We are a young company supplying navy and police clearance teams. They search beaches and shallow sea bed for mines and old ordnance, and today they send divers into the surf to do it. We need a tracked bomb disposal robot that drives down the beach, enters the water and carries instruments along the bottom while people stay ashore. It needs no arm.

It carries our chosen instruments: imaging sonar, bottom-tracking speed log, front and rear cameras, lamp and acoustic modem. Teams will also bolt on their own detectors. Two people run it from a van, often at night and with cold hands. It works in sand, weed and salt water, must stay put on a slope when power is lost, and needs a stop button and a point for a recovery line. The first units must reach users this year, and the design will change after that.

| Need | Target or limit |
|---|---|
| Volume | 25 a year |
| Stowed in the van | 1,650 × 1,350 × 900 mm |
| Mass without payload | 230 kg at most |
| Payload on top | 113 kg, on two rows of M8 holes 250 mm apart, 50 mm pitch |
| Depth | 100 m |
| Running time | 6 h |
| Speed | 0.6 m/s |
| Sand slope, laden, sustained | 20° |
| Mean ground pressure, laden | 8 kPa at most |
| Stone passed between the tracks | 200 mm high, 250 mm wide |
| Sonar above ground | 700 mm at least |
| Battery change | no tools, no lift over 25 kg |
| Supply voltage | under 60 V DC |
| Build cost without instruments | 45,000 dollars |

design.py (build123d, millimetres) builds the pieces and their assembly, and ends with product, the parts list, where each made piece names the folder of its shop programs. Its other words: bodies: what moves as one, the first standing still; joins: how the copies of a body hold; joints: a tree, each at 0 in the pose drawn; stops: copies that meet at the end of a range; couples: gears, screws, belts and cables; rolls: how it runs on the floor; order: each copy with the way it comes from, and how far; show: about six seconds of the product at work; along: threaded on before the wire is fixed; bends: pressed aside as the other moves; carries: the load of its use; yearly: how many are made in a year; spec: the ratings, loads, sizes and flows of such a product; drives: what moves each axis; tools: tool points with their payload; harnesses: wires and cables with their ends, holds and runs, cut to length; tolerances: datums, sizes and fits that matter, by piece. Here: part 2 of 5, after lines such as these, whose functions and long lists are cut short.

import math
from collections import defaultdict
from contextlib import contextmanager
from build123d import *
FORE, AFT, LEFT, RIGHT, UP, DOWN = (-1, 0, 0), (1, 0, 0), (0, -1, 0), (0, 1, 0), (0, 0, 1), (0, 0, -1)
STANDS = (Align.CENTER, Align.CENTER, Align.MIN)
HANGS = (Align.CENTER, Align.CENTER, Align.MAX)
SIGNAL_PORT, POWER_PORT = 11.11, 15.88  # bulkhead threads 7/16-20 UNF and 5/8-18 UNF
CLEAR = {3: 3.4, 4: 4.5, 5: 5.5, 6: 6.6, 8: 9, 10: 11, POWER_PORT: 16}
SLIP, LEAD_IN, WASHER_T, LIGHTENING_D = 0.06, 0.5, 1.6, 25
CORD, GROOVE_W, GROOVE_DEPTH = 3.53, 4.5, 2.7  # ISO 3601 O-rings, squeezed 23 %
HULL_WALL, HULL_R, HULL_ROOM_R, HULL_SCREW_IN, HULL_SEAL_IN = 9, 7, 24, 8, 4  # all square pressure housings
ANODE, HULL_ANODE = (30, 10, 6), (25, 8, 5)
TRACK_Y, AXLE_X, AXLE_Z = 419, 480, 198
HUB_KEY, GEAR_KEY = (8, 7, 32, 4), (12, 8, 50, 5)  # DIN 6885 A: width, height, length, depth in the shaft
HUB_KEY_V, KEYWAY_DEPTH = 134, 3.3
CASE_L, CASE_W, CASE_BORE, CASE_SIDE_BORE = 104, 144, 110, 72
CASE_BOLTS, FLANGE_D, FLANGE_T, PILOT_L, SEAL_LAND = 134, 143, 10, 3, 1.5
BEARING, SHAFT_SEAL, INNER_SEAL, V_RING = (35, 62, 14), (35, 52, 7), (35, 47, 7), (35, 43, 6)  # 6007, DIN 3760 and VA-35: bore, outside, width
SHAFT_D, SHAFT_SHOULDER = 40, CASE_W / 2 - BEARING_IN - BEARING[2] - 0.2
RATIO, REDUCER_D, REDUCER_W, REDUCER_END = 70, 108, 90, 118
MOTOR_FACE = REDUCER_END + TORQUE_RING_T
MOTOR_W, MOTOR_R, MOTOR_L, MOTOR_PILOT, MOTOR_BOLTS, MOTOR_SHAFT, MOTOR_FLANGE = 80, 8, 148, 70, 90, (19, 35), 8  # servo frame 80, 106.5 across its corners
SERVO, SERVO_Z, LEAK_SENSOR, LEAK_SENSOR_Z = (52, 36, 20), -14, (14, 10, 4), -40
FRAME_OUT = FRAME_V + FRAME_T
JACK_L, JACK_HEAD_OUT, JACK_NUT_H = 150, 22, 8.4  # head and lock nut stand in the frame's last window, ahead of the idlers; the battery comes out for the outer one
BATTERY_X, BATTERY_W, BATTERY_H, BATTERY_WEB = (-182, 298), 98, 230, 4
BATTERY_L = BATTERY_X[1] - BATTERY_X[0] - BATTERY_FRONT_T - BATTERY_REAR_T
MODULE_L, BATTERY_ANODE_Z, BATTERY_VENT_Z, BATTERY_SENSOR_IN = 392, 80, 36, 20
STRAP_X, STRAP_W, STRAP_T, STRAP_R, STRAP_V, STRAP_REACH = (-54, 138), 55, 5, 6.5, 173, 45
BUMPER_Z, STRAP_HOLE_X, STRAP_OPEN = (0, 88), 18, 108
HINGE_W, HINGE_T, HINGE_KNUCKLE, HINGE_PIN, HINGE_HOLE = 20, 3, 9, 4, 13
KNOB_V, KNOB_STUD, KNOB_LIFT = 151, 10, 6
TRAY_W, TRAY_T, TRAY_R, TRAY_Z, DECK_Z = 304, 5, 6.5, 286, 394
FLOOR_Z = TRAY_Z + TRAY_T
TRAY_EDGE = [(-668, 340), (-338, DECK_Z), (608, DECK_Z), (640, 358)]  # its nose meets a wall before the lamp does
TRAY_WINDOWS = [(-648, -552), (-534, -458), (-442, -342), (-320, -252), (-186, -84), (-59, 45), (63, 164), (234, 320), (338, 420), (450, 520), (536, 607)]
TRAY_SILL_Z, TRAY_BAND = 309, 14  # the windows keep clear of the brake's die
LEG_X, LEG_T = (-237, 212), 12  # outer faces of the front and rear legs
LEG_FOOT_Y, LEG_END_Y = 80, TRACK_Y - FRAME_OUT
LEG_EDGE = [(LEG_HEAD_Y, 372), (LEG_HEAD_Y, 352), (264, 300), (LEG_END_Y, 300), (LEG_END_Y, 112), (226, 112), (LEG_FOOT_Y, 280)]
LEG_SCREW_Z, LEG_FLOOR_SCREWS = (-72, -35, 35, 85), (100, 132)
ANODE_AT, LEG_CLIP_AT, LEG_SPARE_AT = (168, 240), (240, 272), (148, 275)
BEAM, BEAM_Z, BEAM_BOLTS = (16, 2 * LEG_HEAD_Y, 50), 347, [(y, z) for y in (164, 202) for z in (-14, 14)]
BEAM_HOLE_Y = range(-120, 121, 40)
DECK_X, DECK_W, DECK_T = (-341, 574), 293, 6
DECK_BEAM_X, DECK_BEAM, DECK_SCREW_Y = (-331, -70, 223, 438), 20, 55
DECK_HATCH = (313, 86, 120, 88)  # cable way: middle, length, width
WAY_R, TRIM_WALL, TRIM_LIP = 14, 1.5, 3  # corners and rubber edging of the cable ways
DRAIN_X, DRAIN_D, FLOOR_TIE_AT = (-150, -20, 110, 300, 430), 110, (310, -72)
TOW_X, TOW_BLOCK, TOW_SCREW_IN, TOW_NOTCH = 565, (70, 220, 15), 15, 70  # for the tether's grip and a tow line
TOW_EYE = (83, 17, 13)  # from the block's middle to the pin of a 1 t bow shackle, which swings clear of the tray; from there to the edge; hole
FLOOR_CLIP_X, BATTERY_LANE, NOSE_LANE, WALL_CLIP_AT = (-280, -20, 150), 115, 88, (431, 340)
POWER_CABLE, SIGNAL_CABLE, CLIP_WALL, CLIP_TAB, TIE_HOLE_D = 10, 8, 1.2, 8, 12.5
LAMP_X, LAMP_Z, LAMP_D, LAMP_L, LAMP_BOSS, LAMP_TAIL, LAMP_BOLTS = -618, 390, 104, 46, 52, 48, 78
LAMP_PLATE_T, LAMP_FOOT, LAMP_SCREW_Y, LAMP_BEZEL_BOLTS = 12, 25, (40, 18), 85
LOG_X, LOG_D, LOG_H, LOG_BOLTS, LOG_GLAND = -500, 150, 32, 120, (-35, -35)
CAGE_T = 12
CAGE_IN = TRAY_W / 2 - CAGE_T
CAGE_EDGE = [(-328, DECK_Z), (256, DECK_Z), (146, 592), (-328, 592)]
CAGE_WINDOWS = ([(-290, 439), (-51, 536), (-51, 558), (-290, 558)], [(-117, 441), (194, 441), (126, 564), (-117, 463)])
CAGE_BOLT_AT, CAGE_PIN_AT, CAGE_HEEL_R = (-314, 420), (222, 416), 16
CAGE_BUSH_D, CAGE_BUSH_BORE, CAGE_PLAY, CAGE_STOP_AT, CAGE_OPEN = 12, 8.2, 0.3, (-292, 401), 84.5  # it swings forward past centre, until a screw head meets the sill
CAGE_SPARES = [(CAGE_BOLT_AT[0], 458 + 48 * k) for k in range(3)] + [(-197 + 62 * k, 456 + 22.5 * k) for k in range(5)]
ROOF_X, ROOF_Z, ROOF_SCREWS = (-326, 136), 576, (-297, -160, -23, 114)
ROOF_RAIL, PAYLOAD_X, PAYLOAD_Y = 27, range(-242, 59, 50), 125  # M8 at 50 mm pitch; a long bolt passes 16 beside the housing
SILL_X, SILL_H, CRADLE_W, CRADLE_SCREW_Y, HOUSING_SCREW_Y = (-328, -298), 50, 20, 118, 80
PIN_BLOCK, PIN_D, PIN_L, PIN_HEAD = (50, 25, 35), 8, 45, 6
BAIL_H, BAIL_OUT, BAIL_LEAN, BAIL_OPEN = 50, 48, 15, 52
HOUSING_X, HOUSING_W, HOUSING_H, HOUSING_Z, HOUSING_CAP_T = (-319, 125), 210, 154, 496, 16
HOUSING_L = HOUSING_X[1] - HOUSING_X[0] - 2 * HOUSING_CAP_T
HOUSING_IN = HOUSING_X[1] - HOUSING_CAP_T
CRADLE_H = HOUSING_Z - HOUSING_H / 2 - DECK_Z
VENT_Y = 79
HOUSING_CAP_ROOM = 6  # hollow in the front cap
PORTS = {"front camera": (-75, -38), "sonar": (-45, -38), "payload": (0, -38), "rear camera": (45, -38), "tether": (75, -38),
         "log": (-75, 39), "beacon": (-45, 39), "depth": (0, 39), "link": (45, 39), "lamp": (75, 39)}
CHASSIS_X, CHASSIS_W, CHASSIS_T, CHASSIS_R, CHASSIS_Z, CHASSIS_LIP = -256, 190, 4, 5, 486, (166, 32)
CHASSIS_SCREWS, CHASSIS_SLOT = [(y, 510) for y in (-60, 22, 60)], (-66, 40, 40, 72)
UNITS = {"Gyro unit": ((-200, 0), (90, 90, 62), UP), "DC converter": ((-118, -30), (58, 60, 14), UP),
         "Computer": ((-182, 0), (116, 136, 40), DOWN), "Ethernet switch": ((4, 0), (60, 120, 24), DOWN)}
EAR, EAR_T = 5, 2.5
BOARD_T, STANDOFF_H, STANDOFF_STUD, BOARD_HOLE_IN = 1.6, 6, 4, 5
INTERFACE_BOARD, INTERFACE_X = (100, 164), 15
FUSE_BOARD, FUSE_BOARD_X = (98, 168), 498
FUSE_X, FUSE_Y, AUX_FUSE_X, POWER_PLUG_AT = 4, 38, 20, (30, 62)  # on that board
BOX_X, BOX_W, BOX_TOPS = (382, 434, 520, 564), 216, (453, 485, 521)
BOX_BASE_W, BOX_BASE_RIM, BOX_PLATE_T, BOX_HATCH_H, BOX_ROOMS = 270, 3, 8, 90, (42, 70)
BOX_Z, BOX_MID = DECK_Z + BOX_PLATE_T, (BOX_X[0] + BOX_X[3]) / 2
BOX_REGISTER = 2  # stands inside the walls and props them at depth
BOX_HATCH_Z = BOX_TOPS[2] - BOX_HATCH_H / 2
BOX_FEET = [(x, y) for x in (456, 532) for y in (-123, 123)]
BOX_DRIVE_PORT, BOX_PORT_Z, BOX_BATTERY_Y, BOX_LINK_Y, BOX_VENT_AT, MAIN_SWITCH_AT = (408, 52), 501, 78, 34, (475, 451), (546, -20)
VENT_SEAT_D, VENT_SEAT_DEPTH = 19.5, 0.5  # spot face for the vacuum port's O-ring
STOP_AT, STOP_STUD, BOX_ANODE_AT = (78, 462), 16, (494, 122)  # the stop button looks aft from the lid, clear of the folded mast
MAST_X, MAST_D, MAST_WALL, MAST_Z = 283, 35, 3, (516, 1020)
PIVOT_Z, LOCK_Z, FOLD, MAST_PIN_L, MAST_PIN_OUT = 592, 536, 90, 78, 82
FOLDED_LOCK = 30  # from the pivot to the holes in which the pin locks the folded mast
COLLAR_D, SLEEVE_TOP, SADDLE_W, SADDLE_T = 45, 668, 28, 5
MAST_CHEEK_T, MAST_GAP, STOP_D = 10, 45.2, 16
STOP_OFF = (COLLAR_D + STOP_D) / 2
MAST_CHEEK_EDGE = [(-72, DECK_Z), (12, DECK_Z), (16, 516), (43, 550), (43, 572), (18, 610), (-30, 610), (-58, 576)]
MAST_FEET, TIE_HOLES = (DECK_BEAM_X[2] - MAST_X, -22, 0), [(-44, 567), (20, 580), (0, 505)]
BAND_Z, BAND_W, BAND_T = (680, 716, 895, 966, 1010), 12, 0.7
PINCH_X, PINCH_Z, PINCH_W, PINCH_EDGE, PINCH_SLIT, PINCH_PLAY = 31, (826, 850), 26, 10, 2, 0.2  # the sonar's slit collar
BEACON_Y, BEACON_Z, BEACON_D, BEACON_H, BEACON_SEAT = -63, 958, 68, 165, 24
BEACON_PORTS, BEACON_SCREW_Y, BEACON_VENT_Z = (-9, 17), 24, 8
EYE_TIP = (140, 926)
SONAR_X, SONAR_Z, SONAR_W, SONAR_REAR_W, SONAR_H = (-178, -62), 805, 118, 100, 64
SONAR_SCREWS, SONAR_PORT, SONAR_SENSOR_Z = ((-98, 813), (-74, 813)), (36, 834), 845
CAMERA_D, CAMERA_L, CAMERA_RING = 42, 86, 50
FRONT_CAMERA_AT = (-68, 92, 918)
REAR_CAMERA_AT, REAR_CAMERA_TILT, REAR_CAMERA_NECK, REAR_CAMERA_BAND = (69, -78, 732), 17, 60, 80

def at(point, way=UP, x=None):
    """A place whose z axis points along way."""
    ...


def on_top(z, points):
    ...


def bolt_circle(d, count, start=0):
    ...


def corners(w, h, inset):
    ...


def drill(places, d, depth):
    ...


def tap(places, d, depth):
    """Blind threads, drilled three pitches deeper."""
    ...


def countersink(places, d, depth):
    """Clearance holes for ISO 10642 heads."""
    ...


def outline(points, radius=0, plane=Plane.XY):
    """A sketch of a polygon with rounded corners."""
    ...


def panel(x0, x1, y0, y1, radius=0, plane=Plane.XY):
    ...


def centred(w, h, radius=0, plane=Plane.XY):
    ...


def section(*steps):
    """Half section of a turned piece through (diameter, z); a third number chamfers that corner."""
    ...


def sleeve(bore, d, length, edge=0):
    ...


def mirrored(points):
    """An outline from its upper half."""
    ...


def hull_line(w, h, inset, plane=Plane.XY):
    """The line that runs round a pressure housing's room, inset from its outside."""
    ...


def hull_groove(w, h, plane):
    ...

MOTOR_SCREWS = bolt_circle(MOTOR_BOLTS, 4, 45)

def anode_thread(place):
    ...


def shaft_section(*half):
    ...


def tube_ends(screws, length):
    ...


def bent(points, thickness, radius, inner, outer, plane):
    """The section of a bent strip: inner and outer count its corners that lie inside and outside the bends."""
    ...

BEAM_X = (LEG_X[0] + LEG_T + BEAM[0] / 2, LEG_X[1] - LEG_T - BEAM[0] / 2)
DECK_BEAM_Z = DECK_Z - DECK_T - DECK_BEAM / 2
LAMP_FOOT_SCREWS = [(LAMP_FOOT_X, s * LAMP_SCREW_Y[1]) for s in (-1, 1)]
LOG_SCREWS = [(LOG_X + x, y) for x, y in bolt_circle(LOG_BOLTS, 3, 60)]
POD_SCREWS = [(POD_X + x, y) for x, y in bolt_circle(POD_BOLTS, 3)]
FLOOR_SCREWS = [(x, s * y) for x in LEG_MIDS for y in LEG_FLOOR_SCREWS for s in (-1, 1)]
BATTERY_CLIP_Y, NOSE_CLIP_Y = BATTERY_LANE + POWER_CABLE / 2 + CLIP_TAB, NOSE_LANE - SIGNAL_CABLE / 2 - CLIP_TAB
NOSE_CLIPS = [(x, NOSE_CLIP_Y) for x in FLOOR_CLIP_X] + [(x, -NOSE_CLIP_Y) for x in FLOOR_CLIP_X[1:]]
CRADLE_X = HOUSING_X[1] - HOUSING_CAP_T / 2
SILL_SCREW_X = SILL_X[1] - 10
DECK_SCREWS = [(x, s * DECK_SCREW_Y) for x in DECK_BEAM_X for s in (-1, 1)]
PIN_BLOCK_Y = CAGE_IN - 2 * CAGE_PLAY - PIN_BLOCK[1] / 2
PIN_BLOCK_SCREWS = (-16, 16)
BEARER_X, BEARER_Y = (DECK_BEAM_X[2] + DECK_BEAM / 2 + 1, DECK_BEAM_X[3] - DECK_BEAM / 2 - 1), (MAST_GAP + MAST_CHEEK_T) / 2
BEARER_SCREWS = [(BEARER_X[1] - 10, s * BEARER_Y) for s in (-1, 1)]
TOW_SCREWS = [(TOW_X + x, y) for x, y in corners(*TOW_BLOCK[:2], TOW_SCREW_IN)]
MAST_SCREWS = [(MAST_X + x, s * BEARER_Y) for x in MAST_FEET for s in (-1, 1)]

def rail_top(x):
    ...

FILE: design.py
def make_tray():
    half, nose, tail = TRAY_W / 2, TRAY_EDGE[0][0], TRAY_EDGE[-1][0]
    channel = [(-half, DECK_Z), (-half, TRAY_Z), (half, TRAY_Z), (half, DECK_Z), (half - TRAY_T, DECK_Z), (half - TRAY_T, FLOOR_Z), (TRAY_T - half, FLOOR_Z), (TRAY_T - half, DECK_Z)]
    with BuildPart() as tray:
        extrude(bent(channel, TRAY_T, TRAY_R, [5, 6], [1, 2], Plane.YZ.offset(nose)), amount=tail - nose)
        with BuildSketch(Plane.XZ):
            add(outline([(nose, TRAY_Z - 20), *TRAY_EDGE, (tail, TRAY_Z - 20)], 10))
            for x0, x1 in TRAY_WINDOWS:
                window = [(x0, TRAY_SILL_Z), (x1, TRAY_SILL_Z), (x1, rail_top(x1) - TRAY_BAND), (x0, rail_top(x0) - TRAY_BAND)]
                add(outline(window, 9 if x0 == TRAY_WINDOWS[0][0] else WAY_R), mode=Mode.SUBTRACT)
            with Locations(*[(x, BEAM_Z) for x in BEAM_X]):
                Rectangle(BEAM[0] + 0.8, BEAM[2] + 0.8, mode=Mode.SUBTRACT)
        extrude(amount=TRAY_W, both=True, mode=Mode.INTERSECT)
        drill([at((x, s * half, DECK_BEAM_Z), (0, s, 0)) for x in DECK_BEAM_X for s in (-1, 1)], CLEAR[6], TRAY_T)
        drill([at((WALL_CLIP_AT[0], s * half, WALL_CLIP_AT[1]), (0, s, 0)) for s in (-1, 1)], 5, TRAY_T)
        drill(on_top(FLOOR_Z, FLOOR_SCREWS + LAMP_FOOT_SCREWS + LOG_SCREWS + POD_SCREWS + TOW_SCREWS), CLEAR[6], TRAY_T)
        extrude(panel(TOW_X + TOW_BLOCK[0] / 2, tail + 2 * WAY_R, -TOW_NOTCH / 2, TOW_NOTCH / 2, WAY_R, Plane.XY.offset(TRAY_Z)), amount=TRAY_T, mode=Mode.SUBTRACT)
        drill(on_top(FLOOR_Z, NOSE_CLIPS + [(x, s * BATTERY_CLIP_Y) for x in FLOOR_CLIP_X[1:] for s in (-1, 1)]), 5, TRAY_T)
        drill(on_top(FLOOR_Z, [(LOG_X + LOG_GLAND[0], LOG_GLAND[1])]), 24, TRAY_T)
        drill(on_top(FLOOR_Z, [(x, 0) for x in DRAIN_X]), DRAIN_D, TRAY_T)
        drill(on_top(FLOOR_Z, [FLOOR_TIE_AT, *MAST_SCREWS[:2]]), TIE_HOLE_D, TRAY_T)  # for a cable tie, and for the key of the mast's front screws
    return tray.part


def make_bridge_leg():
    wall = TRAY_W / 2 + 0.5
    with BuildPart() as leg:
        extrude(outline([(LEG_FOOT_Y, TRAY_Z), (wall, TRAY_Z), (wall, LEG_EDGE[0][1]), *LEG_EDGE], 3), amount=LEG_T)
        extrude(outline([(194, 208), (244, 138), (318, 138), (318, 250), (224, 250)], 12), amount=LEG_T, mode=Mode.SUBTRACT)
        drill(on_top(LEG_T, [(y, BEAM_Z + z) for y, z in BEAM_BOLTS]), CLEAR[8], LEG_T)
        drill(on_top(LEG_T, [ANODE_AT]), 6, LEG_T)
        drill(on_top(LEG_T, [LEG_CLIP_AT]), 5, LEG_T)
        drill(on_top(LEG_T, [LEG_SPARE_AT]), 8, LEG_T)  # a spare fixing point, closed by its screw
        tap([at((LEG_END_Y, AXLE_Z + z, LEG_T / 2), AFT) for z in LEG_SCREW_Z], 6, 17)
        tap([at((y, TRAY_Z, LEG_T / 2), RIGHT) for y in LEG_FLOOR_SCREWS], 6, 13)
    return leg.part


def make_bridge_beam():
    with BuildPart() as beam:
        Box(*BEAM)
        drill([at((BEAM[0] / 2, s * y, z), AFT) for y, z in BEAM_BOLTS for s in (-1, 1)], 8, BEAM[0])
        drill([at((BEAM[0] / 2, y, 0), AFT) for y in BEAM_HOLE_Y], LIGHTENING_D, BEAM[0])
    return beam.part


def make_deck_beam():
    half = TRAY_W / 2 - TRAY_T
    with BuildPart() as beam:
        Box(DECK_BEAM, 2 * half, DECK_BEAM)
        tap([at((0, s * half, 0), (0, s, 0)) for s in (-1, 1)], 6, 13)
        drill(on_top(DECK_BEAM / 2, [(0, s * DECK_SCREW_Y) for s in (-1, 1)]), 6, DECK_BEAM)
        drill(on_top(DECK_BEAM / 2, [(0, s * BEARER_Y) for s in (-1, 1)]), CLEAR[6], DECK_BEAM)
    return beam.part


def make_mast_bearer():  # carries the mast's moment to the deck beams
    with BuildPart() as bearer:
        extrude(panel(*BEARER_X, -DECK_BEAM / 2, DECK_BEAM / 2), amount=DECK_BEAM / 2, both=True)
        drill(on_top(DECK_BEAM / 2, [(MAST_X + x, 0) for x in MAST_FEET[1:]]), CLEAR[6], DECK_BEAM)
        drill(on_top(DECK_BEAM / 2, [(BEARER_SCREWS[0][0], 0)]), 6, DECK_BEAM)
    return bearer.part


def make_deck_plate():
    x, y, length, width = DECK_HATCH
    with BuildPart() as deck:
        with BuildSketch():
            add(panel(*DECK_X, -DECK_W / 2, DECK_W / 2, 4))
            with Locations((x, y), (x, -y)):
                RectangleRounded(length, width, WAY_R, mode=Mode.SUBTRACT)
            for x0, x1 in ((-282, -95), (-45, 92), (142, 196), (460, 552)):
                add(panel(x0, x1, -98, 98, 20), mode=Mode.SUBTRACT)
        extrude(amount=DECK_T)
        countersink(on_top(DECK_T, DECK_SCREWS + BEARER_SCREWS), 6, DECK_T)
        drill(on_top(DECK_T, MAST_SCREWS), CLEAR[6], DECK_T)
        cradles = [(x, s * CRADLE_SCREW_Y) for x in (SILL_SCREW_X, CRADLE_X) for s in (-1, 1)]
        blocks = [(CAGE_PIN_AT[0] + x, s * PIN_BLOCK_Y) for x in PIN_BLOCK_SCREWS for s in (-1, 1)]
        drill(on_top(DECK_T, cradles + blocks + BOX_FEET), 6, DECK_T)
    return deck.part


def make_tow_block():  # the shackle's pin stands upright in its eye, so that the line can pull from either side
    (length, width, thick), (reach, edge, hole) = TOW_BLOCK, TOW_EYE
    with BuildPart() as block:
        extrude(centred(length, width, 6), amount=thick)
        extrude(outline(mirrored([(0, 54), (reach + edge, edge)]), 12), amount=thick)
        drill(on_top(thick, [(reach, 0)]), hole, thick)
        drill(on_top(thick, corners(length, width, TOW_SCREW_IN)), 6, thick)
    return block.part


def make_lamp_plate():
    with BuildPart() as plate:
        with BuildSketch():
            Circle(LAMP_D / 2)
            Rectangle(LAMP_D, LAMP_Z - FLOOR_Z, align=(Align.CENTER, Align.MAX))
            Circle(LAMP_BOSS / 2 + 0.25, mode=Mode.SUBTRACT)
        extrude(amount=LAMP_PLATE_T)
        drill(on_top(LAMP_PLATE_T, bolt_circle(LAMP_BOLTS, 4, 45)), CLEAR[5], LAMP_PLATE_T)
        drill(on_top(LAMP_PLATE_T, [(s * LAMP_SCREW_Y[0], FLOOR_Z + LAMP_FOOT / 2 - LAMP_Z) for s in (-1, 1)]), CLEAR[8], LAMP_PLATE_T)
    return plate.part


def make_lamp_foot():
    with BuildPart() as foot:
        Box(LAMP_FOOT, LAMP_D, LAMP_FOOT)
        drill([at((-LAMP_FOOT / 2, s * LAMP_SCREW_Y[0], 0), FORE) for s in (-1, 1)], 8, LAMP_FOOT)
        tap([at((0, s * LAMP_SCREW_Y[1], -LAMP_FOOT / 2), DOWN) for s in (-1, 1)], 6, 13)
    return foot.part


# ---------------------------------------------------------------- Cage and electronics housing

def make_cage_side():
    with BuildPart() as side:
        with BuildSketch() as plate:
            Polygon(*CAGE_EDGE, align=None)
            for corner, radius in zip(CAGE_EDGE, (CAGE_HEEL_R, 5, 5, 22)):
                fillet(plate.vertices().sort_by_distance((*corner, 0))[0], radius)
            for window in CAGE_WINDOWS:
                add(outline(window, 11), mode=Mode.SUBTRACT)
        extrude(amount=CAGE_T)
        drill(on_top(CAGE_T, [(x, ROOF_Z + CAGE_T / 2) for x in ROOF_SCREWS]), CLEAR[6], CAGE_T)
        drill(on_top(CAGE_T, [CAGE_BOLT_AT]), CAGE_BUSH_D + 0.2, CAGE_T)
        drill(on_top(CAGE_T, [CAGE_STOP_AT]), 6, CAGE_T)
        drill(on_top(CAGE_T, [CAGE_PIN_AT]), PIN_D + 0.3, CAGE_T)
        drill(on_top(CAGE_T, CAGE_SPARES), 5, CAGE_T)  # spare tapped holes
    return side.part


def make_cage_bush():  # the pivot screw clamps it to the sill, and the cage turns on it
    with BuildPart() as bush:
        revolve(sleeve(CAGE_BUSH_BORE, CAGE_BUSH_D, CAGE_T + 2 * CAGE_PLAY, 0.3))
    return bush.part


def make_cage_roof():
    with BuildPart() as roof:
        extrude(panel(*ROOF_X, -CAGE_IN, CAGE_IN, 2), amount=CAGE_T)
        for x0, x1 in zip(ROOF_SCREWS, ROOF_SCREWS[1:]):
            extrude(panel(x0 + 20, x1 - 20, ROOF_RAIL - CAGE_IN, CAGE_IN - ROOF_RAIL, 14), amount=CAGE_T, mode=Mode.SUBTRACT)
        tap([at((x, s * CAGE_IN, CAGE_T / 2), (0, s, 0)) for x in ROOF_SCREWS for s in (-1, 1)], 6, 14)
        drill(on_top(CAGE_T, [(x, s * PAYLOAD_Y) for x in PAYLOAD_X for s in (-1, 1)]), 8, CAGE_T)
    return roof.part


def sill_seat():
    return panel(HOUSING_X[0] - 0.5, SILL_X[1] + 8, -HOUSING_W / 2 - 6, HOUSING_W / 2 + 6, 6, Plane.XY.offset(CRADLE_H))


def make_cage_sill():
    half = CAGE_IN - CAGE_PLAY
    with BuildPart() as sill:
        extrude(panel(*SILL_X, -half, half), amount=SILL_H)
        extrude(sill_seat(), amount=SILL_H, mode=Mode.SUBTRACT)
        drill(on_top(SILL_H, [(SILL_SCREW_X, s * CRADLE_SCREW_Y) for s in (-1, 1)]), CLEAR[6], SILL_H)
        countersink([at((HOUSING_X[0] + HOUSING_CAP_T / 2, s * HOUSING_SCREW_Y, 0), DOWN) for s in (-1, 1)], 6, CRADLE_H)
        tap([at((CAGE_BOLT_AT[0], s * half, CAGE_BOLT_AT[1] - DECK_Z), (0, s, 0)) for s in (-1, 1)], 8, 13.5)
    return sill.part


CRADLE_L = 2 * CRADLE_SCREW_Y + 22


def make_housing_cradle():
    with BuildPart() as cradle:
        Box(CRADLE_W, CRADLE_L, CRADLE_H, align=STANDS)
        drill(on_top(CRADLE_H, [(0, s * CRADLE_SCREW_Y) for s in (-1, 1)]), CLEAR[6], CRADLE_H)
        countersink([at((0, s * HOUSING_SCREW_Y, 0), DOWN) for s in (-1, 1)], 6, CRADLE_H)
    return cradle.part


def make_pin_block():
    with BuildPart() as block:
        Box(*PIN_BLOCK, align=STANDS)
        drill(on_top(PIN_BLOCK[2], [(x, 0) for x in PIN_BLOCK_SCREWS]), CLEAR[6], PIN_BLOCK[2])
        drill([at((0, PIN_BLOCK[1] / 2, CAGE_PIN_AT[1] - DECK_Z), RIGHT)], PIN_D + 0.3, PIN_BLOCK[1])
    return block.part


HOUSING_SCREWS = corners(HOUSING_W, HOUSING_H, HULL_SCREW_IN)


def make_housing_tube():
    slot, wall = CHASSIS_Z + CHASSIS_T / 2 - HOUSING_Z, HOUSING_W / 2 - HULL_WALL
    with BuildPart() as tube:
        with BuildSketch():
            add(centred(HOUSING_W, HOUSING_H, HULL_R))
            add(hull_line(HOUSING_W, HOUSING_H, HULL_WALL), mode=Mode.SUBTRACT)
            with Locations(*[(i * wall, slot + j * (CHASSIS_T / 2 + 2.4)) for i in (-1, 1) for j in (-1, 1)]):
                RectangleRounded(12, 4, 1)  # guides of the chassis
        extrude(amount=HOUSING_L)
        tap(tube_ends(HOUSING_SCREWS, HOUSING_L), 5, 13)
    return tube.part


def housing_cap(ports):
    with BuildPart() as cap:
        extrude(centred(HOUSING_W, HOUSING_H, HULL_R), amount=HOUSING_CAP_T)
        hull_groove(HOUSING_W, HOUSING_H, Plane(at((0, 0, 0), DOWN)))
        countersink(on_top(HOUSING_CAP_T, HOUSING_SCREWS), 5, HOUSING_CAP_T)
        drill(on_top(HOUSING_CAP_T, ports), SIGNAL_PORT, HOUSING_CAP_T)
        tap([at((s * HOUSING_SCREW_Y, -HOUSING_H / 2, HOUSING_CAP_T / 2), LEFT) for s in (-1, 1)], 6, 12)
    return cap.part


def make_housing_front_cap():
    with BuildPart() as cap:
        add(housing_cap([(-VENT_Y, 0), (VENT_Y, 0)]))
        extrude(hull_line(HOUSING_W, HOUSING_H, HULL_WALL + 8), amount=HOUSING_CAP_ROOM, mode=Mode.SUBTRACT)
    return cap.part


def make_housing_rear_cap():
    with BuildPart() as cap:
        add(housing_cap(PORTS.values()))
        anode_thread(at((0, 0, HOUSING_CAP_T)))
        tap([at((y, z - HOUSING_Z, 0), DOWN) for y, z in CHASSIS_SCREWS], 4, 8)
    return cap.part


def ears(size):
    """Screw holes in the ears of a bought unit."""
    return [(i * (size[0] / 2 - 8), j * (size[1] / 2 + EAR)) for i in (-1, 1) for j in (-1, 1)]


def board_holes(size):
    return corners(*size, BOARD_HOLE_IN) + [(s * (size[0] / 2 - BOARD_HOLE_IN), 0) for s in (-1, 1)]


INTERFACE_POSTS = [(INTERFACE_X + x, y) for x, y in board_holes(INTERFACE_BOARD)]
FUSE_BOARD_POSTS = [(FUSE_BOARD_X + x, y) for x, y in board_holes(FUSE_BOARD)]


def make_chassis():
    top, lip, (x, y, w, h) = CHASSIS_Z + CHASSIS_T, HOUSING_IN - CHASSIS_T, CHASSIS_SLOT
    points = [(CHASSIS_X, CHASSIS_Z), (HOUSING_IN, CHASSIS_Z), (HOUSING_IN, CHASSIS_Z + CHASSIS_LIP[1]), (lip, CHASSIS_Z + CHASSIS_LIP[1]), (lip, top), (CHASSIS_X, top)]
    plan = [(CHASSIS_X, CHASSIS_W / 2 - 6), (CHASSIS_X + 12, CHASSIS_W / 2), (lip - 40, CHASSIS_W / 2), (lip - 25, CHASSIS_LIP[0] / 2), (HOUSING_IN, CHASSIS_LIP[0] / 2)]
    with BuildPart() as chassis:
        extrude(bent(points, CHASSIS_T, CHASSIS_R, [4], [1], Plane.XZ), amount=CHASSIS_W / 2, both=True)
        extrude(outline(mirrored(plan), plane=Plane.XY.offset(CHASSIS_Z)), amount=CHASSIS_LIP[1], mode=Mode.INTERSECT)
        extrude(panel(x - w / 2, x + w / 2, y - h / 2, y + h / 2, 10, Plane.XY.offset(CHASSIS_Z)), amount=CHASSIS_T, mode=Mode.SUBTRACT)
        drill([at((HOUSING_IN, y, z), AFT) for y, z in CHASSIS_SCREWS], CLEAR[4], CHASSIS_T)
        drill(on_top(top, INTERFACE_POSTS + [(x + i, y + j) for (x, y), size, _ in UNITS.values() for i, j in ears(size)]), 3, CHASSIS_T)
    return chassis.part


def bare_board(size):
    with BuildPart() as board:
        extrude(centred(*size), amount=BOARD_T)
        drill(on_top(BOARD_T, board_holes(size)), 3.2, BOARD_T)
    return board.part


def make_interface_board():
    return bare_board(INTERFACE_BOARD)


def make_fuse_board():
    with BuildPart() as board:
        add(bare_board(FUSE_BOARD))
        drill(on_top(BOARD_T, [(AUX_FUSE_X, 0), (FUSE_X, -FUSE_Y), (FUSE_X, FUSE_Y)]), 2.4, BOARD_T)  # pegs of the fuse holders
        drill(on_top(BOARD_T, [(POWER_PLUG_AT[0] + x, s * (POWER_PLUG_AT[1] + 3.2)) for x in (-8, 8) for s in (-1, 1)]), 3, BOARD_T)  # pegs of the battery plugs
    return board.part


# ---------------------------------------------------------------- Power box

BOX_L = BOX_X[3] - BOX_X[0]
BOX_BASE_SCREWS = [(BOX_MID + x, y) for x, y in corners(BOX_L, BOX_W, HULL_SCREW_IN)]
BOX_LID_SCREWS = corners(BOX_W, BOX_HATCH_H, HULL_SCREW_IN)
BOX_DRIVE_PORTS = {s: at((BOX_DRIVE_PORT[0], s * BOX_DRIVE_PORT[1], BOX_TOPS[0]), UP, (0, s, 0)) for s in (-1, 1)}
BOX_BATTERY_PORTS = {s: at((BOX_X[2], s * BOX_BATTERY_Y, BOX_PORT_Z), FORE) for s in (-1, 1)}
BOX_LINK_PORT = at((BOX_X[2], BOX_LINK_Y, BOX_PORT_Z), FORE)
BOX_VENT_PORT = at((BOX_VENT_AT[0], VENT_SEAT_DEPTH - BOX_W / 2, BOX_VENT_AT[1]), LEFT)
MAIN_SWITCH_PORT, STOP_PORT = at((*MAIN_SWITCH_AT, BOX_TOPS[2])), at((BOX_X[3] + BOX_PLATE_T, *STOP_AT), AFT)


def box_room(depth):  # deeper under the higher step
    half = BOX_W / 2 - HULL_WALL
    return panel(BOX_X[BOX_ROOMS.index(depth)] + HULL_WALL, BOX_X[3] - HULL_WALL, -half, half, HULL_ROOM_R, Plane.XY.offset(BOX_Z))


def box_plan(front, rear=BOX_X[3]):
    """Round in front; the rear corners are square, so that the lid's O-ring lies on a flat all round."""
    with BuildSketch(Plane.XY.offset(BOX_Z)) as plan:
        add(panel(front, rear, -BOX_W / 2, BOX_W / 2))
        fillet(plan.vertices().group_by(Axis.X)[0], HULL_R)
    return plan.sketch


def make_power_box():
    steps = [box_plan(BOX_X[0]), panel(BOX_X[1], BOX_X[3], -BOX_W / 2, BOX_W / 2, 0, Plane.XY.offset(BOX_Z)), box_plan(BOX_X[2])]
    hatch = at((BOX_X[3], 0, BOX_HATCH_Z), AFT)
    with BuildPart() as box:
        for plan, top in zip(steps, BOX_TOPS):
            extrude(plan, amount=top - BOX_Z)
        for depth in BOX_ROOMS:
            extrude(box_room(depth), amount=depth, mode=Mode.SUBTRACT)
        extrude(hull_line(BOX_W, BOX_HATCH_H, HULL_WALL, Plane(hatch)), amount=BOX_X[2] + HULL_WALL - BOX_X[3], mode=Mode.SUBTRACT)
        tap([at((x, y, BOX_Z), DOWN) for x, y in BOX_BASE_SCREWS] + [hatch * place for place in on_top(0, BOX_LID_SCREWS)], 5, 10)
        drill(BOX_DRIVE_PORTS.values(), CLEAR[POWER_PORT], HULL_WALL)
        drill([*BOX_BATTERY_PORTS.values(), MAIN_SWITCH_PORT], POWER_PORT, HULL_WALL)
        drill([BOX_LINK_PORT, BOX_VENT_PORT], SIGNAL_PORT, HULL_WALL)
        drill([BOX_VENT_PORT * Pos(0, 0, VENT_SEAT_DEPTH)], VENT_SEAT_D, VENT_SEAT_DEPTH)
    return box.part


def make_power_box_base():
    half, seat = BOX_W / 2 + BOX_BASE_RIM, Plane((BOX_MID, 0, BOX_PLATE_T))
    with BuildPart() as base:
        extrude(outline(mirrored([(BOX_X[0] - BOX_BASE_RIM, half), (BOX_X[1] - 12, half), (BOX_X[1] + 6, BOX_BASE_W / 2), (BOX_X[3] + BOX_PLATE_T, BOX_BASE_W / 2)]), 10), amount=BOX_PLATE_T)
        extrude(hull_line(BOX_L, BOX_W, HULL_WALL + 0.1, seat), amount=BOX_REGISTER)
        hull_groove(BOX_L, BOX_W, seat)
        countersink([at((x, y, 0), DOWN) for x, y in BOX_BASE_SCREWS], 5, BOX_PLATE_T)
        drill(on_top(BOX_PLATE_T, BOX_FEET), CLEAR[6], BOX_PLATE_T)
        drill(on_top(BOX_PLATE_T, [BOX_ANODE_AT]), HULL_ANODE[2], BOX_PLATE_T)
        tap(on_top(BOX_PLATE_T + BOX_REGISTER, FUSE_BOARD_POSTS), 3, STANDOFF_STUD + 0.8)
    return base.part


def make_power_box_lid():
    with BuildPart() as lid:
        extrude(panel(-BOX_W / 2, BOX_W / 2, BOX_Z + 0.5 - BOX_HATCH_Z, BOX_HATCH_H / 2, 3), amount=BOX_PLATE_T)
        hull_groove(BOX_W, BOX_HATCH_H, Plane(at((0, 0, 0), DOWN)))
        drill(on_top(BOX_PLATE_T, BOX_LID_SCREWS), CLEAR[5], BOX_PLATE_T)
        drill(on_top(BOX_PLATE_T, [(STOP_AT[0], STOP_AT[1] - BOX_HATCH_Z)]), POWER_PORT, BOX_PLATE_T)
    return lid.part


# ---------------------------------------------------------------- Mast

STOP_AT_MAST = (STOP_OFF, PIVOT_Z - STOP_OFF)
TILT = math.radians(REAR_CAMERA_TILT)
FRONT_CAMERA = at(FRONT_CAMERA_AT, AFT, DOWN)
REAR_CAMERA = at(REAR_CAMERA_AT, (-math.cos(TILT), 0, math.sin(TILT)), (-math.sin(TILT), 0, -math.cos(TILT)))
CAMERA_SEAT = 34  # from a camera's axis to the head of its screw
REAR_BRACKET_SCREW = at((22, REAR_CAMERA_AT[1] - 16, 703), LEFT)


def make_mast_cheek():
    with BuildPart() as cheek:
        extrude(outline(MAST_CHEEK_EDGE, 6), amount=MAST_CHEEK_T)
        drill(on_top(MAST_CHEEK_T, [(0, PIVOT_Z), (0, LOCK_Z), (-FOLDED_LOCK, PIVOT_Z)]), PIN_D + 0.2, MAST_CHEEK_T)
        drill(on_top(MAST_CHEEK_T, TIE_HOLES), TIE_HOLE_D, MAST_CHEEK_T)
        drill(on_top(MAST_CHEEK_T, [STOP_AT_MAST]), CLEAR[6], MAST_CHEEK_T)
        tap([at((x, DECK_Z, MAST_CHEEK_T / 2), LEFT) for x in MAST_FEET], 6, 16)
    return cheek.part


def make_mast_stop():  # meets the sleeve both upright and folded
    with BuildPart() as stop:
        revolve(sleeve(0, STOP_D, MAST_GAP, LEAD_IN))
        tap([at((0, 0, MAST_GAP)), at((0, 0, 0), DOWN)], 6, 12)
    return stop.part


def mast_holes():
    drill([at((0, COLLAR_D / 2, z - MAST_Z[0]), RIGHT) for z in (PIVOT_Z, LOCK_Z, PIVOT_Z - FOLDED_LOCK)], PIN_D + 0.2, COLLAR_D)


def make_mast_sleeve():
    with BuildPart() as foot:
        revolve(sleeve(MAST_D + 0.2, COLLAR_D, SLEEVE_TOP - MAST_Z[0], 1))
        mast_holes()
    return foot.part


def make_mast_tube():
    with BuildPart() as tube:
        revolve(sleeve(MAST_D - 2 * MAST_WALL, MAST_D, MAST_Z[1] - MAST_Z[0]))
        mast_holes()
    return tube.part


def collar(z0, z1, bands):
    """Adds a ring that slides on the mast, and on its aft side the saddle that hose clamps at those heights draw onto it."""
    low, high = min(z0, bands[0] - BAND_W / 2 - 2), bands[-1] + BAND_W / 2 + 2
    with Locations((0, 0, z0)):
        Cylinder(COLLAR_D / 2, z1 - z0, align=STANDS)
    with BuildSketch(Plane.XY.offset(low), mode=Mode.PRIVATE) as saddle:
        with Locations((SADDLE_T, 0)):
            Circle(MAST_D / 2)
        Rectangle(COLLAR_D, SADDLE_W, align=(Align.MIN, Align.CENTER), mode=Mode.INTERSECT)
    extrude(saddle.sketch, amount=high - low)
    drill([at((-0.2, 0, high))], MAST_D + 0.4, high - low)


def make_beacon_bracket():
    low, (tip, z) = BEACON_Z - BEACON_SEAT, EYE_TIP
    seat = at((0, BEACON_Y, BEACON_Z))
    with BuildPart() as bracket:
        extrude(outline([(0, BEACON_Z), (BEACON_Y, BEACON_Z), (BEACON_Y, low), (-24, 912), (0, 912)], plane=Plane.YZ), amount=BEACON_D / 2 - 2, both=True)
        with Locations(seat):
            Cylinder(BEACON_D / 2 + 1, BEACON_SEAT, align=HANGS)
        eye = outline([(15, 912), (44, z), (tip + 10, z), (44, 1000), (28, 1000), (28, BEACON_Z - 2), (15, BEACON_Z - 2)], 3, Plane.XZ)  # hanger for the stowed float; its tether pulls on the tow eye
        extrude(eye - outline([(44, z + 12), (tip - 28, z + 12), (44, 985)], 4, Plane.XZ), amount=6, both=True)
        drill([seat * Pos(x, 0) for x in BEACON_PORTS], 23, 50)
        drill([seat * Pos(0, s * BEACON_SCREW_Y) for s in (-1, 1)], CLEAR[5], 50)
        drill([seat * Pos(0, s * BEACON_SCREW_Y, -12) for s in (-1, 1)], 10, 50)
        collar(912, BEACON_Z, BAND_Z[3:])
    return bracket.part


def pinch_seats(s):
    return [at((PINCH_X, s * PINCH_W / 2, z), (0, s, 0)) for z in PINCH_Z]

def make_sonar_bracket():
    """A cradle on a slit collar, which two bolts draw shut round the mast."""
    half, floor, top, back = SONAR_REAR_W / 2 + 0.2, SONAR_Z - 12, PINCH_Z[1] + PINCH_EDGE, SONAR_X[1]
    with BuildPart() as bracket:
        extrude(outline(mirrored([(-156, half + 7), (back + 6, half + 7), (4, 18)]), 6, Plane.XY.offset(floor)), amount=SONAR_Z - floor)
        for y in (-half, half + 7):
            extrude(outline([(-124, floor + 2), (back, floor + 2), (back, 854), (back - 8, 854)], 2, Plane.XZ.offset(-y)), amount=7)
        extrude(panel(back + 0.5, -12, floor + 2, 850, 0, Plane.XZ), amount=14, both=True)
        drill([at((x, s * (half + 7), z), (0, s, 0)) for x, z in SONAR_SCREWS for s in (-1, 1)], CLEAR[5], 7)
        with Locations((0, 0, floor)):
            Cylinder(COLLAR_D / 2, top - floor, align=STANDS)
        extrude(panel(0, PINCH_X + PINCH_EDGE, PINCH_Z[0] - PINCH_EDGE, top, 6, Plane.XZ), amount=PINCH_W / 2, both=True)
        extrude(panel(0, PINCH_X + PINCH_EDGE, floor, top, 0, Plane.XZ), amount=PINCH_SLIT / 2, both=True, mode=Mode.SUBTRACT)
        drill([at((0, 0, top))], MAST_D + PINCH_PLAY, top - floor)
        drill(pinch_seats(-1), CLEAR[8], PINCH_W)
    return bracket.part


def camera_ring(camera):
    """Adds the ring and pad that carry a camera."""
    with Locations(camera * Pos(0, 0, CAMERA_RING)):
        Cylinder(CAMERA_D / 2 + 4, 12)
        with Locations((CAMERA_SEAT, 0, 0)):
            Box(22, 26, 36, align=(Align.MAX, Align.CENTER, Align.CENTER))
        Cylinder(CAMERA_D / 2 + 0.1, 200, mode=Mode.SUBTRACT)
    screw = camera * at((CAMERA_SEAT, 0, CAMERA_RING), AFT)
    drill([screw], CLEAR[5], 15)
    drill([screw * Pos(0, 0, 40)], 11, 40)


def make_front_camera_bracket():
    x, y, z = FRONT_CAMERA_AT
    with BuildPart() as bracket:
        extrude(outline([(-14, 10), (14, 10), (x + 72, y + 16), (x + 28, y + 16), (x + 28, y - 22)], 4, Plane.XY.offset(878)), amount=10)
        camera_ring(FRONT_CAMERA)
        collar(862, 888, BAND_Z[2:3])
    return bracket.part


def make_rear_camera_bracket():
    x, y, z = REAR_CAMERA_AT
    with BuildPart() as bracket:
        extrude(outline([(-16, -8), (16, -8), (x - 28, y + 20), (x - 28, y - 16), (x - 96, y - 16), (x - 96, y + 20)], 5, Plane.XY.offset(694)), amount=15)
        extrude(panel(x - 92, x - 34, y - 14, y + 14, 4, Plane.XY.offset(709)), amount=16)
        with Locations(REAR_CAMERA * Pos(0, 0, REAR_CAMERA_BAND)):
            Cylinder(CAMERA_D / 2 + 2.5, 5)
            Box(CAMERA_SEAT, 26, 5, align=(Align.MIN, Align.CENTER, Align.CENTER))
        camera_ring(REAR_CAMERA)
        drill([REAR_BRACKET_SCREW], 3.8, 14)
        collar(687, 709, BAND_Z[:2])
    return bracket.part


# ---------------------------------------------------------------- Bought parts

def hexagon(across_flats, z0, z1, mode=Mode.ADD):
    extrude(outline(bolt_circle(across_flats / math.cos(math.pi / 6), 6), plane=Plane.XY.offset(z0)), amount=z1 - z0, mode=mode)


CAP_HEADS = {3: (5.5, 2.5), 4: (7, 3), 5: (8.5, 4), 6: (10, 5), 8: (13, 6)}  # across, key


def make_cap_screw(d, length):  # ISO 4762
    head, key = CAP_HEADS[d]
    with BuildPart() as screw:
        revolve(section((0, -length), (d, -length, 0.1 * d), (d, 0), (head, 0), (head, d, 0.09 * d), (0, d)))
        hexagon(key, 0.45 * d, d, Mode.SUBTRACT)
    return screw.part


def make_button_screw(d, length):  # ISO 7380
    head, key = {4: (7.6, 2.5), 5: (9.5, 3), 6: (10.5, 4), 8: (14, 5), 10: (17.5, 6)}[d]
    with BuildPart() as screw:
        with BuildSketch(Plane.XZ):
            with BuildLine():
                Polyline((0.36 * d, 0.55 * d), (0, 0.55 * d), (0, -length), (0.4 * d, -length), (d / 2, 0.1 * d - length), (d / 2, 0), (head / 2, 0), (head / 2, 0.08 * d))
                RadiusArc((0.36 * d, 0.55 * d), (head / 2, 0.08 * d), 0.6 * head)
            make_face()
        revolve()
        hexagon(key, 0.22 * d, d, Mode.SUBTRACT)
    return screw.part


def make_countersunk_screw(d, length):  # ISO 10642
    with BuildPart() as screw:
        revolve(section((0, -length), (d, -length, 0.1 * d), (d, -0.62 * d), (2.24 * d, 0), (0, 0)))
        hexagon(d - 2, -0.44 * d, 0, Mode.SUBTRACT)
    return screw.part


def make_set_screw(d, length):  # ISO 4026
    with BuildPart() as screw:
        revolve(section((0, -length), (d, -length, 0.15 * d), (d, 0, LEAD_IN), (0, 0)))
        hexagon(d / 2, -d / 2, 0, Mode.SUBTRACT)
    return screw.part


def make_tapping_screw():  # ISO 7049 4.8 x 13
    with BuildPart() as screw:
        revolve(section((0, -13), (1, -13), (4.8, -9), (4.8, 0), (9.1, 0), (9.1, 4, 1.5), (0, 4)))
        with Locations((0, 0, 4)):
            Box(4.6, 1, 4, mode=Mode.SUBTRACT)
            Box(1, 4.6, 4, mode=Mode.SUBTRACT)
    return screw.part


def make_jack_screw():  # ISO 4017 M10
    with BuildPart() as bolt:
        revolve(section((0, -JACK_L), (10, -JACK_L, 0.6), (10, 0), (0, 0)))
        hexagon(16, 0, 6.4)
    return bolt.part


def make_jack_nut():  # ISO 4032 M10
    with BuildPart() as nut:
        hexagon(16, 0, JACK_NUT_H)
        Hole(5)
    return nut.part


def make_lock_nut():  # ISO 7040 M8
    with BuildPart() as nut:
        hexagon(13, 0, 6.8)
        revolve(section((0, 6.8), (12.2, 6.8), (12.2, 9.2, 0.9), (0, 9.2)))
        Hole(4)
    return nut.part


def make_back_nut():  # 5/8-18 UNF
    with BuildPart() as nut:
        hexagon(20, 0, 4)
        Hole(POWER_PORT / 2)
    return nut.part


def make_ring(bore, d, width, edge=0):
    with BuildPart() as ring:
        revolve(sleeve(bore, d, width, edge))
    return ring.part


def make_key(width, height, length, _):  # DIN 6885 A
    with BuildPart() as key:
        with BuildSketch():
            SlotOverall(length, width)
        extrude(amount=height)
        chamfer(key.faces().filter_by(Axis.Z).edges(), 0.3)
    return key.part


def make_o_ring(bore):
    with BuildPart() as ring:
        Torus((bore + CORD) / 2, CORD / 2)
    return ring.part


def make_hull_o_ring(w, h):
    """An O-ring as it lies in the groove of a square housing."""
    path = hull_line(w, h, HULL_SEAL_IN).wire()
    with BuildPart() as ring:
        with BuildSketch(Plane(origin=path @ 0, z_dir=path % 0)):
            Circle(CORD / 2)
        sweep(path=path)
    return ring.part


def make_shaft_seal(shaft, seat, width):
    """Drawn free: its rubber skin is larger than the seat, and its lip smaller than the shaft."""
    bore, d = shaft - 0.4, seat + 0.25
    with BuildPart() as seal:
        revolve(section((bore + 3, 0), (d, 0, 0.6), (d, width, 0.6), (d - 4.5, width), (d - 4.5, 2), (bore + 5, 2), (bore + 5, width - 0.4), (bore + 3, width - 0.4), (bore, 5), (bore + 3, 2)))
    return seal.part


def make_v_ring():
    """Drawn free: its body is smaller than the shaft, and its lip reaches into the guard."""
    bore, (_, d, width) = V_RING[0] - 0.6, V_RING
    with BuildPart() as ring:
        revolve(section((bore, 2), (d, -0.3), (d, 0.3), (bore + 2, 2.6), (d, 2.6), (d, width), (bore, width)))
    return ring.part


REDUCER_FRONT = PILOT_L - CASE_L / 2
OUTPUT_D, INPUT_D, INPUT_L, PINION_D, MOTOR_KEY = 52, 34, 42, 16, 6


def make_reducer_housing():
    with BuildPart() as housing:
        revolve(section((0, REDUCER_FRONT), (REDUCER_D, REDUCER_FRONT, 2), (REDUCER_D, 52, 2), (88, 52), (88, REDUCER_END - 22), (REDUCER_D, REDUCER_END - 22), (REDUCER_D, REDUCER_END), (0, REDUCER_END)))
        Box(REDUCER_W, REDUCER_D, 400, mode=Mode.INTERSECT)
        drill([at((REDUCER_W / 2, 0, 0), AFT)], OUTPUT_D + 0.1, REDUCER_W)
        drill([at((0, 0, REDUCER_END))], MOTOR_PILOT, PILOT_L + 1)
        drill([at((0, 0, MOTOR_FACE))], INPUT_D + 0.1, INPUT_L + 0.1)
        drill([at((0, 0, REDUCER_END))], PINION_D + 0.1, REDUCER_END)
        drill(on_top(REDUCER_END, MOTOR_SCREWS), 6, 14)
    return housing.part


def make_reducer_output():
    half = REDUCER_W / 2
    with BuildPart() as output:
        revolve(shaft_section((SHAFT_D, half + 2, LEAD_IN), (OUTPUT_D + 3, half + 2), (OUTPUT_D + 3, half + 0.1), (OUTPUT_D, half + 0.1)))
        extrude(panel(0, SHAFT_D / 2 + KEYWAY_DEPTH, -GEAR_KEY[0] / 2, GEAR_KEY[0] / 2), amount=half + 2, both=True, mode=Mode.SUBTRACT)
    return output.part


def make_reducer_input():
    tip, shaft, floor = OUTPUT_D / 2 + 0.2 - MOTOR_FACE, MOTOR_SHAFT[0], -MOTOR_SHAFT[1] - 2
    with BuildPart() as pinion:
        revolve(section((0, tip), (PINION_D, tip), (PINION_D, -INPUT_L), (INPUT_D, -INPUT_L), (INPUT_D, -PILOT_L - 0.3), (shaft, -PILOT_L - 0.3, LEAD_IN), (shaft, floor), (0, floor)))
        extrude(panel(0, shaft / 2 + 2.8, -MOTOR_KEY / 2, MOTOR_KEY / 2), amount=floor, mode=Mode.SUBTRACT)
    return pinion.part


def make_motor_stator():
    bore = MOTOR_SHAFT[0] + 0.1
    with BuildPart() as stator:
        extrude(centred(MOTOR_W, MOTOR_W, MOTOR_R), amount=MOTOR_L)
        Cylinder(MOTOR_PILOT / 2, PILOT_L, align=HANGS)
        drill(on_top(MOTOR_L, bolt_circle(MOTOR_BOLTS + 10, 4, 45)), 24, MOTOR_L - MOTOR_FLANGE)  # flutes for the screws and their key
        drill(on_top(MOTOR_FLANGE, MOTOR_SCREWS), CLEAR[6], MOTOR_FLANGE)
        revolve(section((0, -PILOT_L), (bore, -PILOT_L), (bore, 13.9), (45, 13.9), (45, 68.1), (bore, 68.1), (bore, 90), (0, 90)), mode=Mode.SUBTRACT)
    return stator.part


def make_motor_rotor():
    d, length = MOTOR_SHAFT
    with BuildPart() as rotor:
        revolve(section((0, -length), (d, -length, LEAD_IN), (d, 14), (44, 14), (44, 68), (d, 68), (d, 88), (0, 88)))
        extrude(panel(0, d / 2 + 2.5, -MOTOR_KEY / 2, MOTOR_KEY / 2, 0, Plane.XY.offset(2 - length)), amount=25)  # its key
    return rotor.part


def make_servo_drive():
    with BuildPart() as servo:
        extrude(centred(*SERVO[:2], 2), amount=SERVO[2])
        extrude(centred(SERVO[0] + 4 * EAR, SERVO[1], 4), amount=EAR_T)
        drill(on_top(EAR_T, [(s * (SERVO[0] / 2 + EAR), 0) for s in (-1, 1)]), CLEAR[3], EAR_T)
    return servo.part


def make_leak_sensor():
    with BuildPart() as sensor:
        extrude(centred(*LEAK_SENSOR[:2], 1), amount=LEAK_SENSOR[2])
    return sensor.part


def make_unit(name):
    size = UNITS[name][1]
    with BuildPart() as unit:
        extrude(centred(*size[:2], 4), amount=size[2])
        chamfer(unit.edges().group_by(Axis.Z)[-1], 1.5)
        extrude(centred(size[0], size[1] + 4 * EAR, 4), amount=EAR_T)
        drill(on_top(EAR_T, ears(size)), CLEAR[3], EAR_T)
    return unit.part


def make_cell_module():
    """Fills one room of the battery tube; two horns reach the front cap and keep the wiring space free."""
    room, free = BATTERY_W / 2 - HULL_WALL, BATTERY_L - MODULE_L
    with BuildPart() as module:
        with BuildSketch():
            add(hull_line(BATTERY_W, BATTERY_H, HULL_WALL + 0.3))
            add(panel(-room, room, BATTERY_WEB / 2 + 0.3, BATTERY_H), mode=Mode.INTERSECT)
        extrude(amount=BATTERY_L - 0.3)
        extrude(panel(6 - room, room - 6, 0, BATTERY_H), amount=free, mode=Mode.SUBTRACT)
    return module.part


# Wet-mate connectors: stud length, hexagon, nose, locking sleeve, length of the straight plug, cable
CONNECTOR = {SIGNAL_PORT: (17, 17, 15, 21, 70, SIGNAL_CABLE), POWER_PORT: (14, 22, 20, 27, 80, POWER_CABLE)}
NOSE_Z, ELBOW_Z, ELBOW_L = (8, 22), 32, 56


def make_socket(port):
    stud, flats, nose = CONNECTOR[port][:3]
    with BuildPart() as socket:
        revolve(section((0, -stud), (port, -stud, 0.8), (port, 0), (nose, 0), (nose, NOSE_Z[1], 1), (0, NOSE_Z[1])))
        hexagon(flats, 0, NOSE_Z[0])
    return socket.part


def make_plug(port):
    _, _, nose, d, length, cable = CONNECTOR[port]
    with BuildPart() as plug:
        revolve(section((nose, NOSE_Z[0]), (d, NOSE_Z[0], 1), (d, 38, 2), (nose + 1, 38), (nose + 1, length - 16), (cable + 2, length), (0, length), (0, NOSE_Z[1] + 0.5), (nose, NOSE_Z[1] + 0.5)))
    return plug.part


def make_angled_plug(port):
    _, _, nose, d, _, cable = CONNECTOR[port]
    with BuildPart() as tail:
        revolve(section((0, 0), (nose - 2, 0), (nose - 2, ELBOW_L - 16), (cable + 2, ELBOW_L), (0, ELBOW_L)))
    with BuildPart() as plug:
        revolve(section((nose, NOSE_Z[0]), (d, NOSE_Z[0], 1), (d, ELBOW_Z + nose / 2 + 2, 2), (0, ELBOW_Z + nose / 2 + 2), (0, NOSE_Z[1] + 0.5), (nose, NOSE_Z[1] + 0.5)))
        add(at((0, 0, ELBOW_Z), AFT) * tail.part)
    return plug.part


def make_dummy_plug():
    _, _, nose, d, _, _ = CONNECTOR[SIGNAL_PORT]
    with BuildPart() as plug:
        revolve(section((nose, NOSE_Z[0]), (d, NOSE_Z[0], 1), (d, 26, 2), (nose, 26), (nose - 3, 58, 2), (0, 58), (0, NOSE_Z[1] + 0.5), (nose, NOSE_Z[1] + 0.5)))
    return plug.part


def make_port_fitting(stud):
    """A relief valve, vacuum port or pressure sensor in a 7/16-20 port."""
    with BuildPart() as fitting:
        revolve(section((0, -stud), (SIGNAL_PORT, -stud, 0.8), (SIGNAL_PORT, 0), (18, 0), (18, 2.5, LEAD_IN), (10, 2.5), (10, 11, 1), (3, 11), (3, 9), (0, 9)))
        hexagon(13, 2.5, 8)
    return fitting.part


def make_main_switch():
    with BuildPart() as switch:
        revolve(section((0, -24), (POWER_PORT, -24, 1), (POWER_PORT, 0), (17, 0), (17, 9, 1), (8, 9), (8, 12), (14, 12), (14, 22, 3), (0, 22)))
        hexagon(22, 0, 5)
    return switch.part


def make_stop_switch():
    with BuildPart() as switch:
        revolve(section((0, -STOP_STUD), (POWER_PORT, -STOP_STUD, 1), (POWER_PORT, 0), (20, 0), (20, 16, 1), (12, 16), (12, 22), (40, 22, 1), (40, 34), (0, 34)))
        fillet(switch.edges().sort_by(Axis.Z)[-1], 8)
        hexagon(22, 0, 8)
    return switch.part


def make_strap_knob():
    with BuildPart() as knob:
        revolve(section((0, -KNOB_STUD), (6, -KNOB_STUD, 1), (6, 0), (18, 0), (18, 4), (40, 4, 1.5), (40, 16, 3), (0, 16)))
    return knob.part


def hinge_leaf(knuckles):
    """Adds a leaf along x, with those of the five knuckles that are its own."""
    pitch = STRAP_W / 5
    extrude(panel(HINGE_KNUCKLE / 2 + 0.3, HINGE_W, -STRAP_W / 2, STRAP_W / 2), amount=HINGE_T / 2, both=True)
    with Locations(*[at((0, k * pitch, 0), RIGHT) for k in knuckles]):
        Cylinder(HINGE_KNUCKLE / 2, pitch - 0.15)
        Box(HINGE_KNUCKLE, HINGE_T, pitch - 0.15, align=(Align.MIN, Align.CENTER, Align.CENTER))
    drill(on_top(HINGE_T / 2, [(HINGE_HOLE, s * STRAP_HOLE_X) for s in (-1, 1)]), CLEAR[5], HINGE_T)


def make_hinge_fixed_leaf():
    with BuildPart() as leaf:
        hinge_leaf((-2, 0, 2))
        with Locations(at((0, 0, 0), RIGHT)):
            Cylinder(HINGE_PIN / 2, STRAP_W + 1)
    return leaf.part


def make_hinge_moving_leaf():
    with BuildPart() as leaf:
        hinge_leaf((-1, 1))
        drill([at((0, STRAP_W / 2, 0), RIGHT)], HINGE_PIN + 0.1, STRAP_W)
    return leaf.part


def make_strap_bumper():
    """Snaps through the strap; its tip is drawn 1 into the battery that it presses."""
    neck, tip = CLEAR[10], FRAME_OUT + BATTERY_W - 1 - STRAP_V - STRAP_T
    with BuildPart() as bumper:
        revolve(section((0, tip), (neck - 1, tip), (neck + 2, -STRAP_T), (neck, -STRAP_T), (neck, 0), (18, 0), (18, 5.5), (0, 5.5)))
        fillet(bumper.edges().sort_by(Axis.Z)[-1], 5)
    return bumper.part


def make_grommet(length, width, plate):
    """A rubber channel round the edge of a cable way."""
    def ring(out):
        return centred(length + 2 * out, width + 2 * out, WAY_R + out)

    with BuildPart() as grommet:
        extrude(ring(TRIM_LIP) - ring(-TRIM_WALL), amount=plate / 2 + TRIM_WALL, both=True)
        extrude(ring(TRIM_LIP) - ring(0), amount=plate / 2, both=True, mode=Mode.SUBTRACT)
    return grommet.part


TRAY_WAY = (TRAY_WINDOWS[4][1] - TRAY_WINDOWS[4][0], DECK_Z - TRAY_BAND - TRAY_SILL_Z)


def make_anode(d, thick, screw):
    with BuildPart() as anode:
        revolve(section((CLEAR[screw], 0), (d, 0), (d, thick, 3), (2 * screw, thick), (2 * screw, thick / 2), (CLEAR[screw], thick / 2)))
    return anode.part


def make_cable_clip(d):
    """A P-clip: its screw stands at the origin, and the cable runs along y."""
    middle = (-d / 2 - CLIP_TAB, d / 2 + CLIP_WALL)
    with BuildPart() as clip:
        with BuildSketch(Plane.XZ):
            add(panel(middle[0], 6, 0, 2 * CLIP_WALL))
            with Locations(middle):
                Circle(d / 2 + CLIP_WALL)
                Circle(d / 2, mode=Mode.SUBTRACT)
        extrude(amount=6, both=True)
        Hole(2.65)
    return clip.part


def make_hose_clamp():
    """Drawn round the mast and a bracket's saddle, with its worm at the front."""
    worm = at((-MAST_D / 2 - 4.8, 0, 0), RIGHT)
    with BuildPart() as clamp:
        with BuildSketch(Pos(SADDLE_T / 2, 0)):
            SlotCenterToCenter(SADDLE_T, MAST_D + 2 * BAND_T)
            SlotCenterToCenter(SADDLE_T, MAST_D, mode=Mode.SUBTRACT)
        extrude(amount=BAND_W / 2, both=True)
        with Locations(worm):
            Cylinder(4.5, 18)
        with BuildSketch(worm * Pos(0, 0, 9)):
            RegularPolygon(4, 6)
        extrude(amount=6)
    return clamp.part


def make_tube_plug():
    bore = MAST_D - 2 * MAST_WALL
    with BuildPart() as plug:
        ribs = [step for z in (-14, -10, -6) for step in ((bore - 1, z), (bore + 0.8, z + 3), (bore - 1, z + 3))]
        revolve(section((bore - 5, -14), *ribs, (bore - 1, 0), (MAST_D, 0), (MAST_D, 5, 2), (0, 5), (0, 0), (bore - 5, 0)))
    return plug.part


def make_lock_pin():
    with BuildPart() as pin:
        revolve(section((0, -PIN_L), (PIN_D, -PIN_L, 1), (PIN_D, 0), (16, 0), (16, PIN_HEAD, 1.5), (0, PIN_HEAD)))
    return pin.part


def make_lock_pin_bail():
    """Spring wire from the pin's head over the cage, with an open eye that snaps onto the pin's tip."""
    eye, tip = PIN_D / 2 + 0.8, 2 - PIN_L
    with BuildPart() as bail:
        with BuildLine(Plane.XZ) as wire:
            FilletPolyline((0, PIN_HEAD), (0, BAIL_OUT), (BAIL_H, BAIL_OUT), (BAIL_H, tip), (eye, tip), radius=6)
        with BuildSketch(Plane(origin=wire.line @ 0, z_dir=wire.line % 0)):
            Circle(0.75)
        sweep(path=wire.line)
        with Locations((0, 0, tip)):
            Torus(eye, 0.8)
        with Locations((-eye, 0, tip)):
            Box(eye, 2 * PIN_D, 2, mode=Mode.SUBTRACT)
    return bail.part


MAST_GRIP = MAST_GAP + 2 * MAST_CHEEK_T


def make_mast_pin():  # its two locking balls are left out
    with BuildPart() as pin:
        revolve(section((0, -MAST_PIN_L), (PIN_D, -MAST_PIN_L, 1), (PIN_D, 0), (13, 0), (11, 10), (20, 14), (20, 18, 1), (6, 18), (6, 22), (0, 22)))
    return pin.part


def make_lamp():
    r = LAMP_D
    fins = [step for z in (10, 18, 26) for step in ((r - 8, z), (r - 20, z), (r - 20, z + 4), (r - 8, z + 4))]
    with BuildPart() as lamp:
        revolve(section((0, -LAMP_TAIL), (30, -LAMP_TAIL), (LAMP_BOSS, -26), (LAMP_BOSS, 0), (r - 8, 0), *fins, (r - 8, 33), (r, 33, 1), (r, LAMP_L, 2),
                        (66, LAMP_L), (60, LAMP_L - 4), (60, LAMP_L - 8), (54, LAMP_L - 8), (54, LAMP_L - 14), (0, LAMP_L - 14)))
        drill(on_top(LAMP_L, bolt_circle(LAMP_BEZEL_BOLTS, 12)), 6, 3)
        drill([at((x, y, 0), DOWN) for x, y in bolt_circle(LAMP_BOLTS, 4, 45)], 5, 9.5)
        drill([at((0, 0, -LAMP_TAIL), DOWN)], SIGNAL_PORT, 20)
    return lamp.part


def make_screw_head(d=3):
    """Of a screw that belongs to a bought instrument."""
    across, key = CAP_HEADS[d]
    with BuildPart() as head:
        revolve(section((0, 0), (across, 0), (across, d, 0.1 * d), (0, d)))
        hexagon(key, 0.45 * d, d, Mode.SUBTRACT)
    return head.part


def make_lamp_window():
    with BuildPart() as window:
        Cylinder(30, 4, align=STANDS)
    return window.part


def make_lamp_leds():
    with BuildPart() as leds:
        Cylinder(9, 1, align=STANDS)
        with Locations(*bolt_circle(30, 3, 180)):
            Cone(7.5, 6, 5, align=STANDS)
    return leds.part
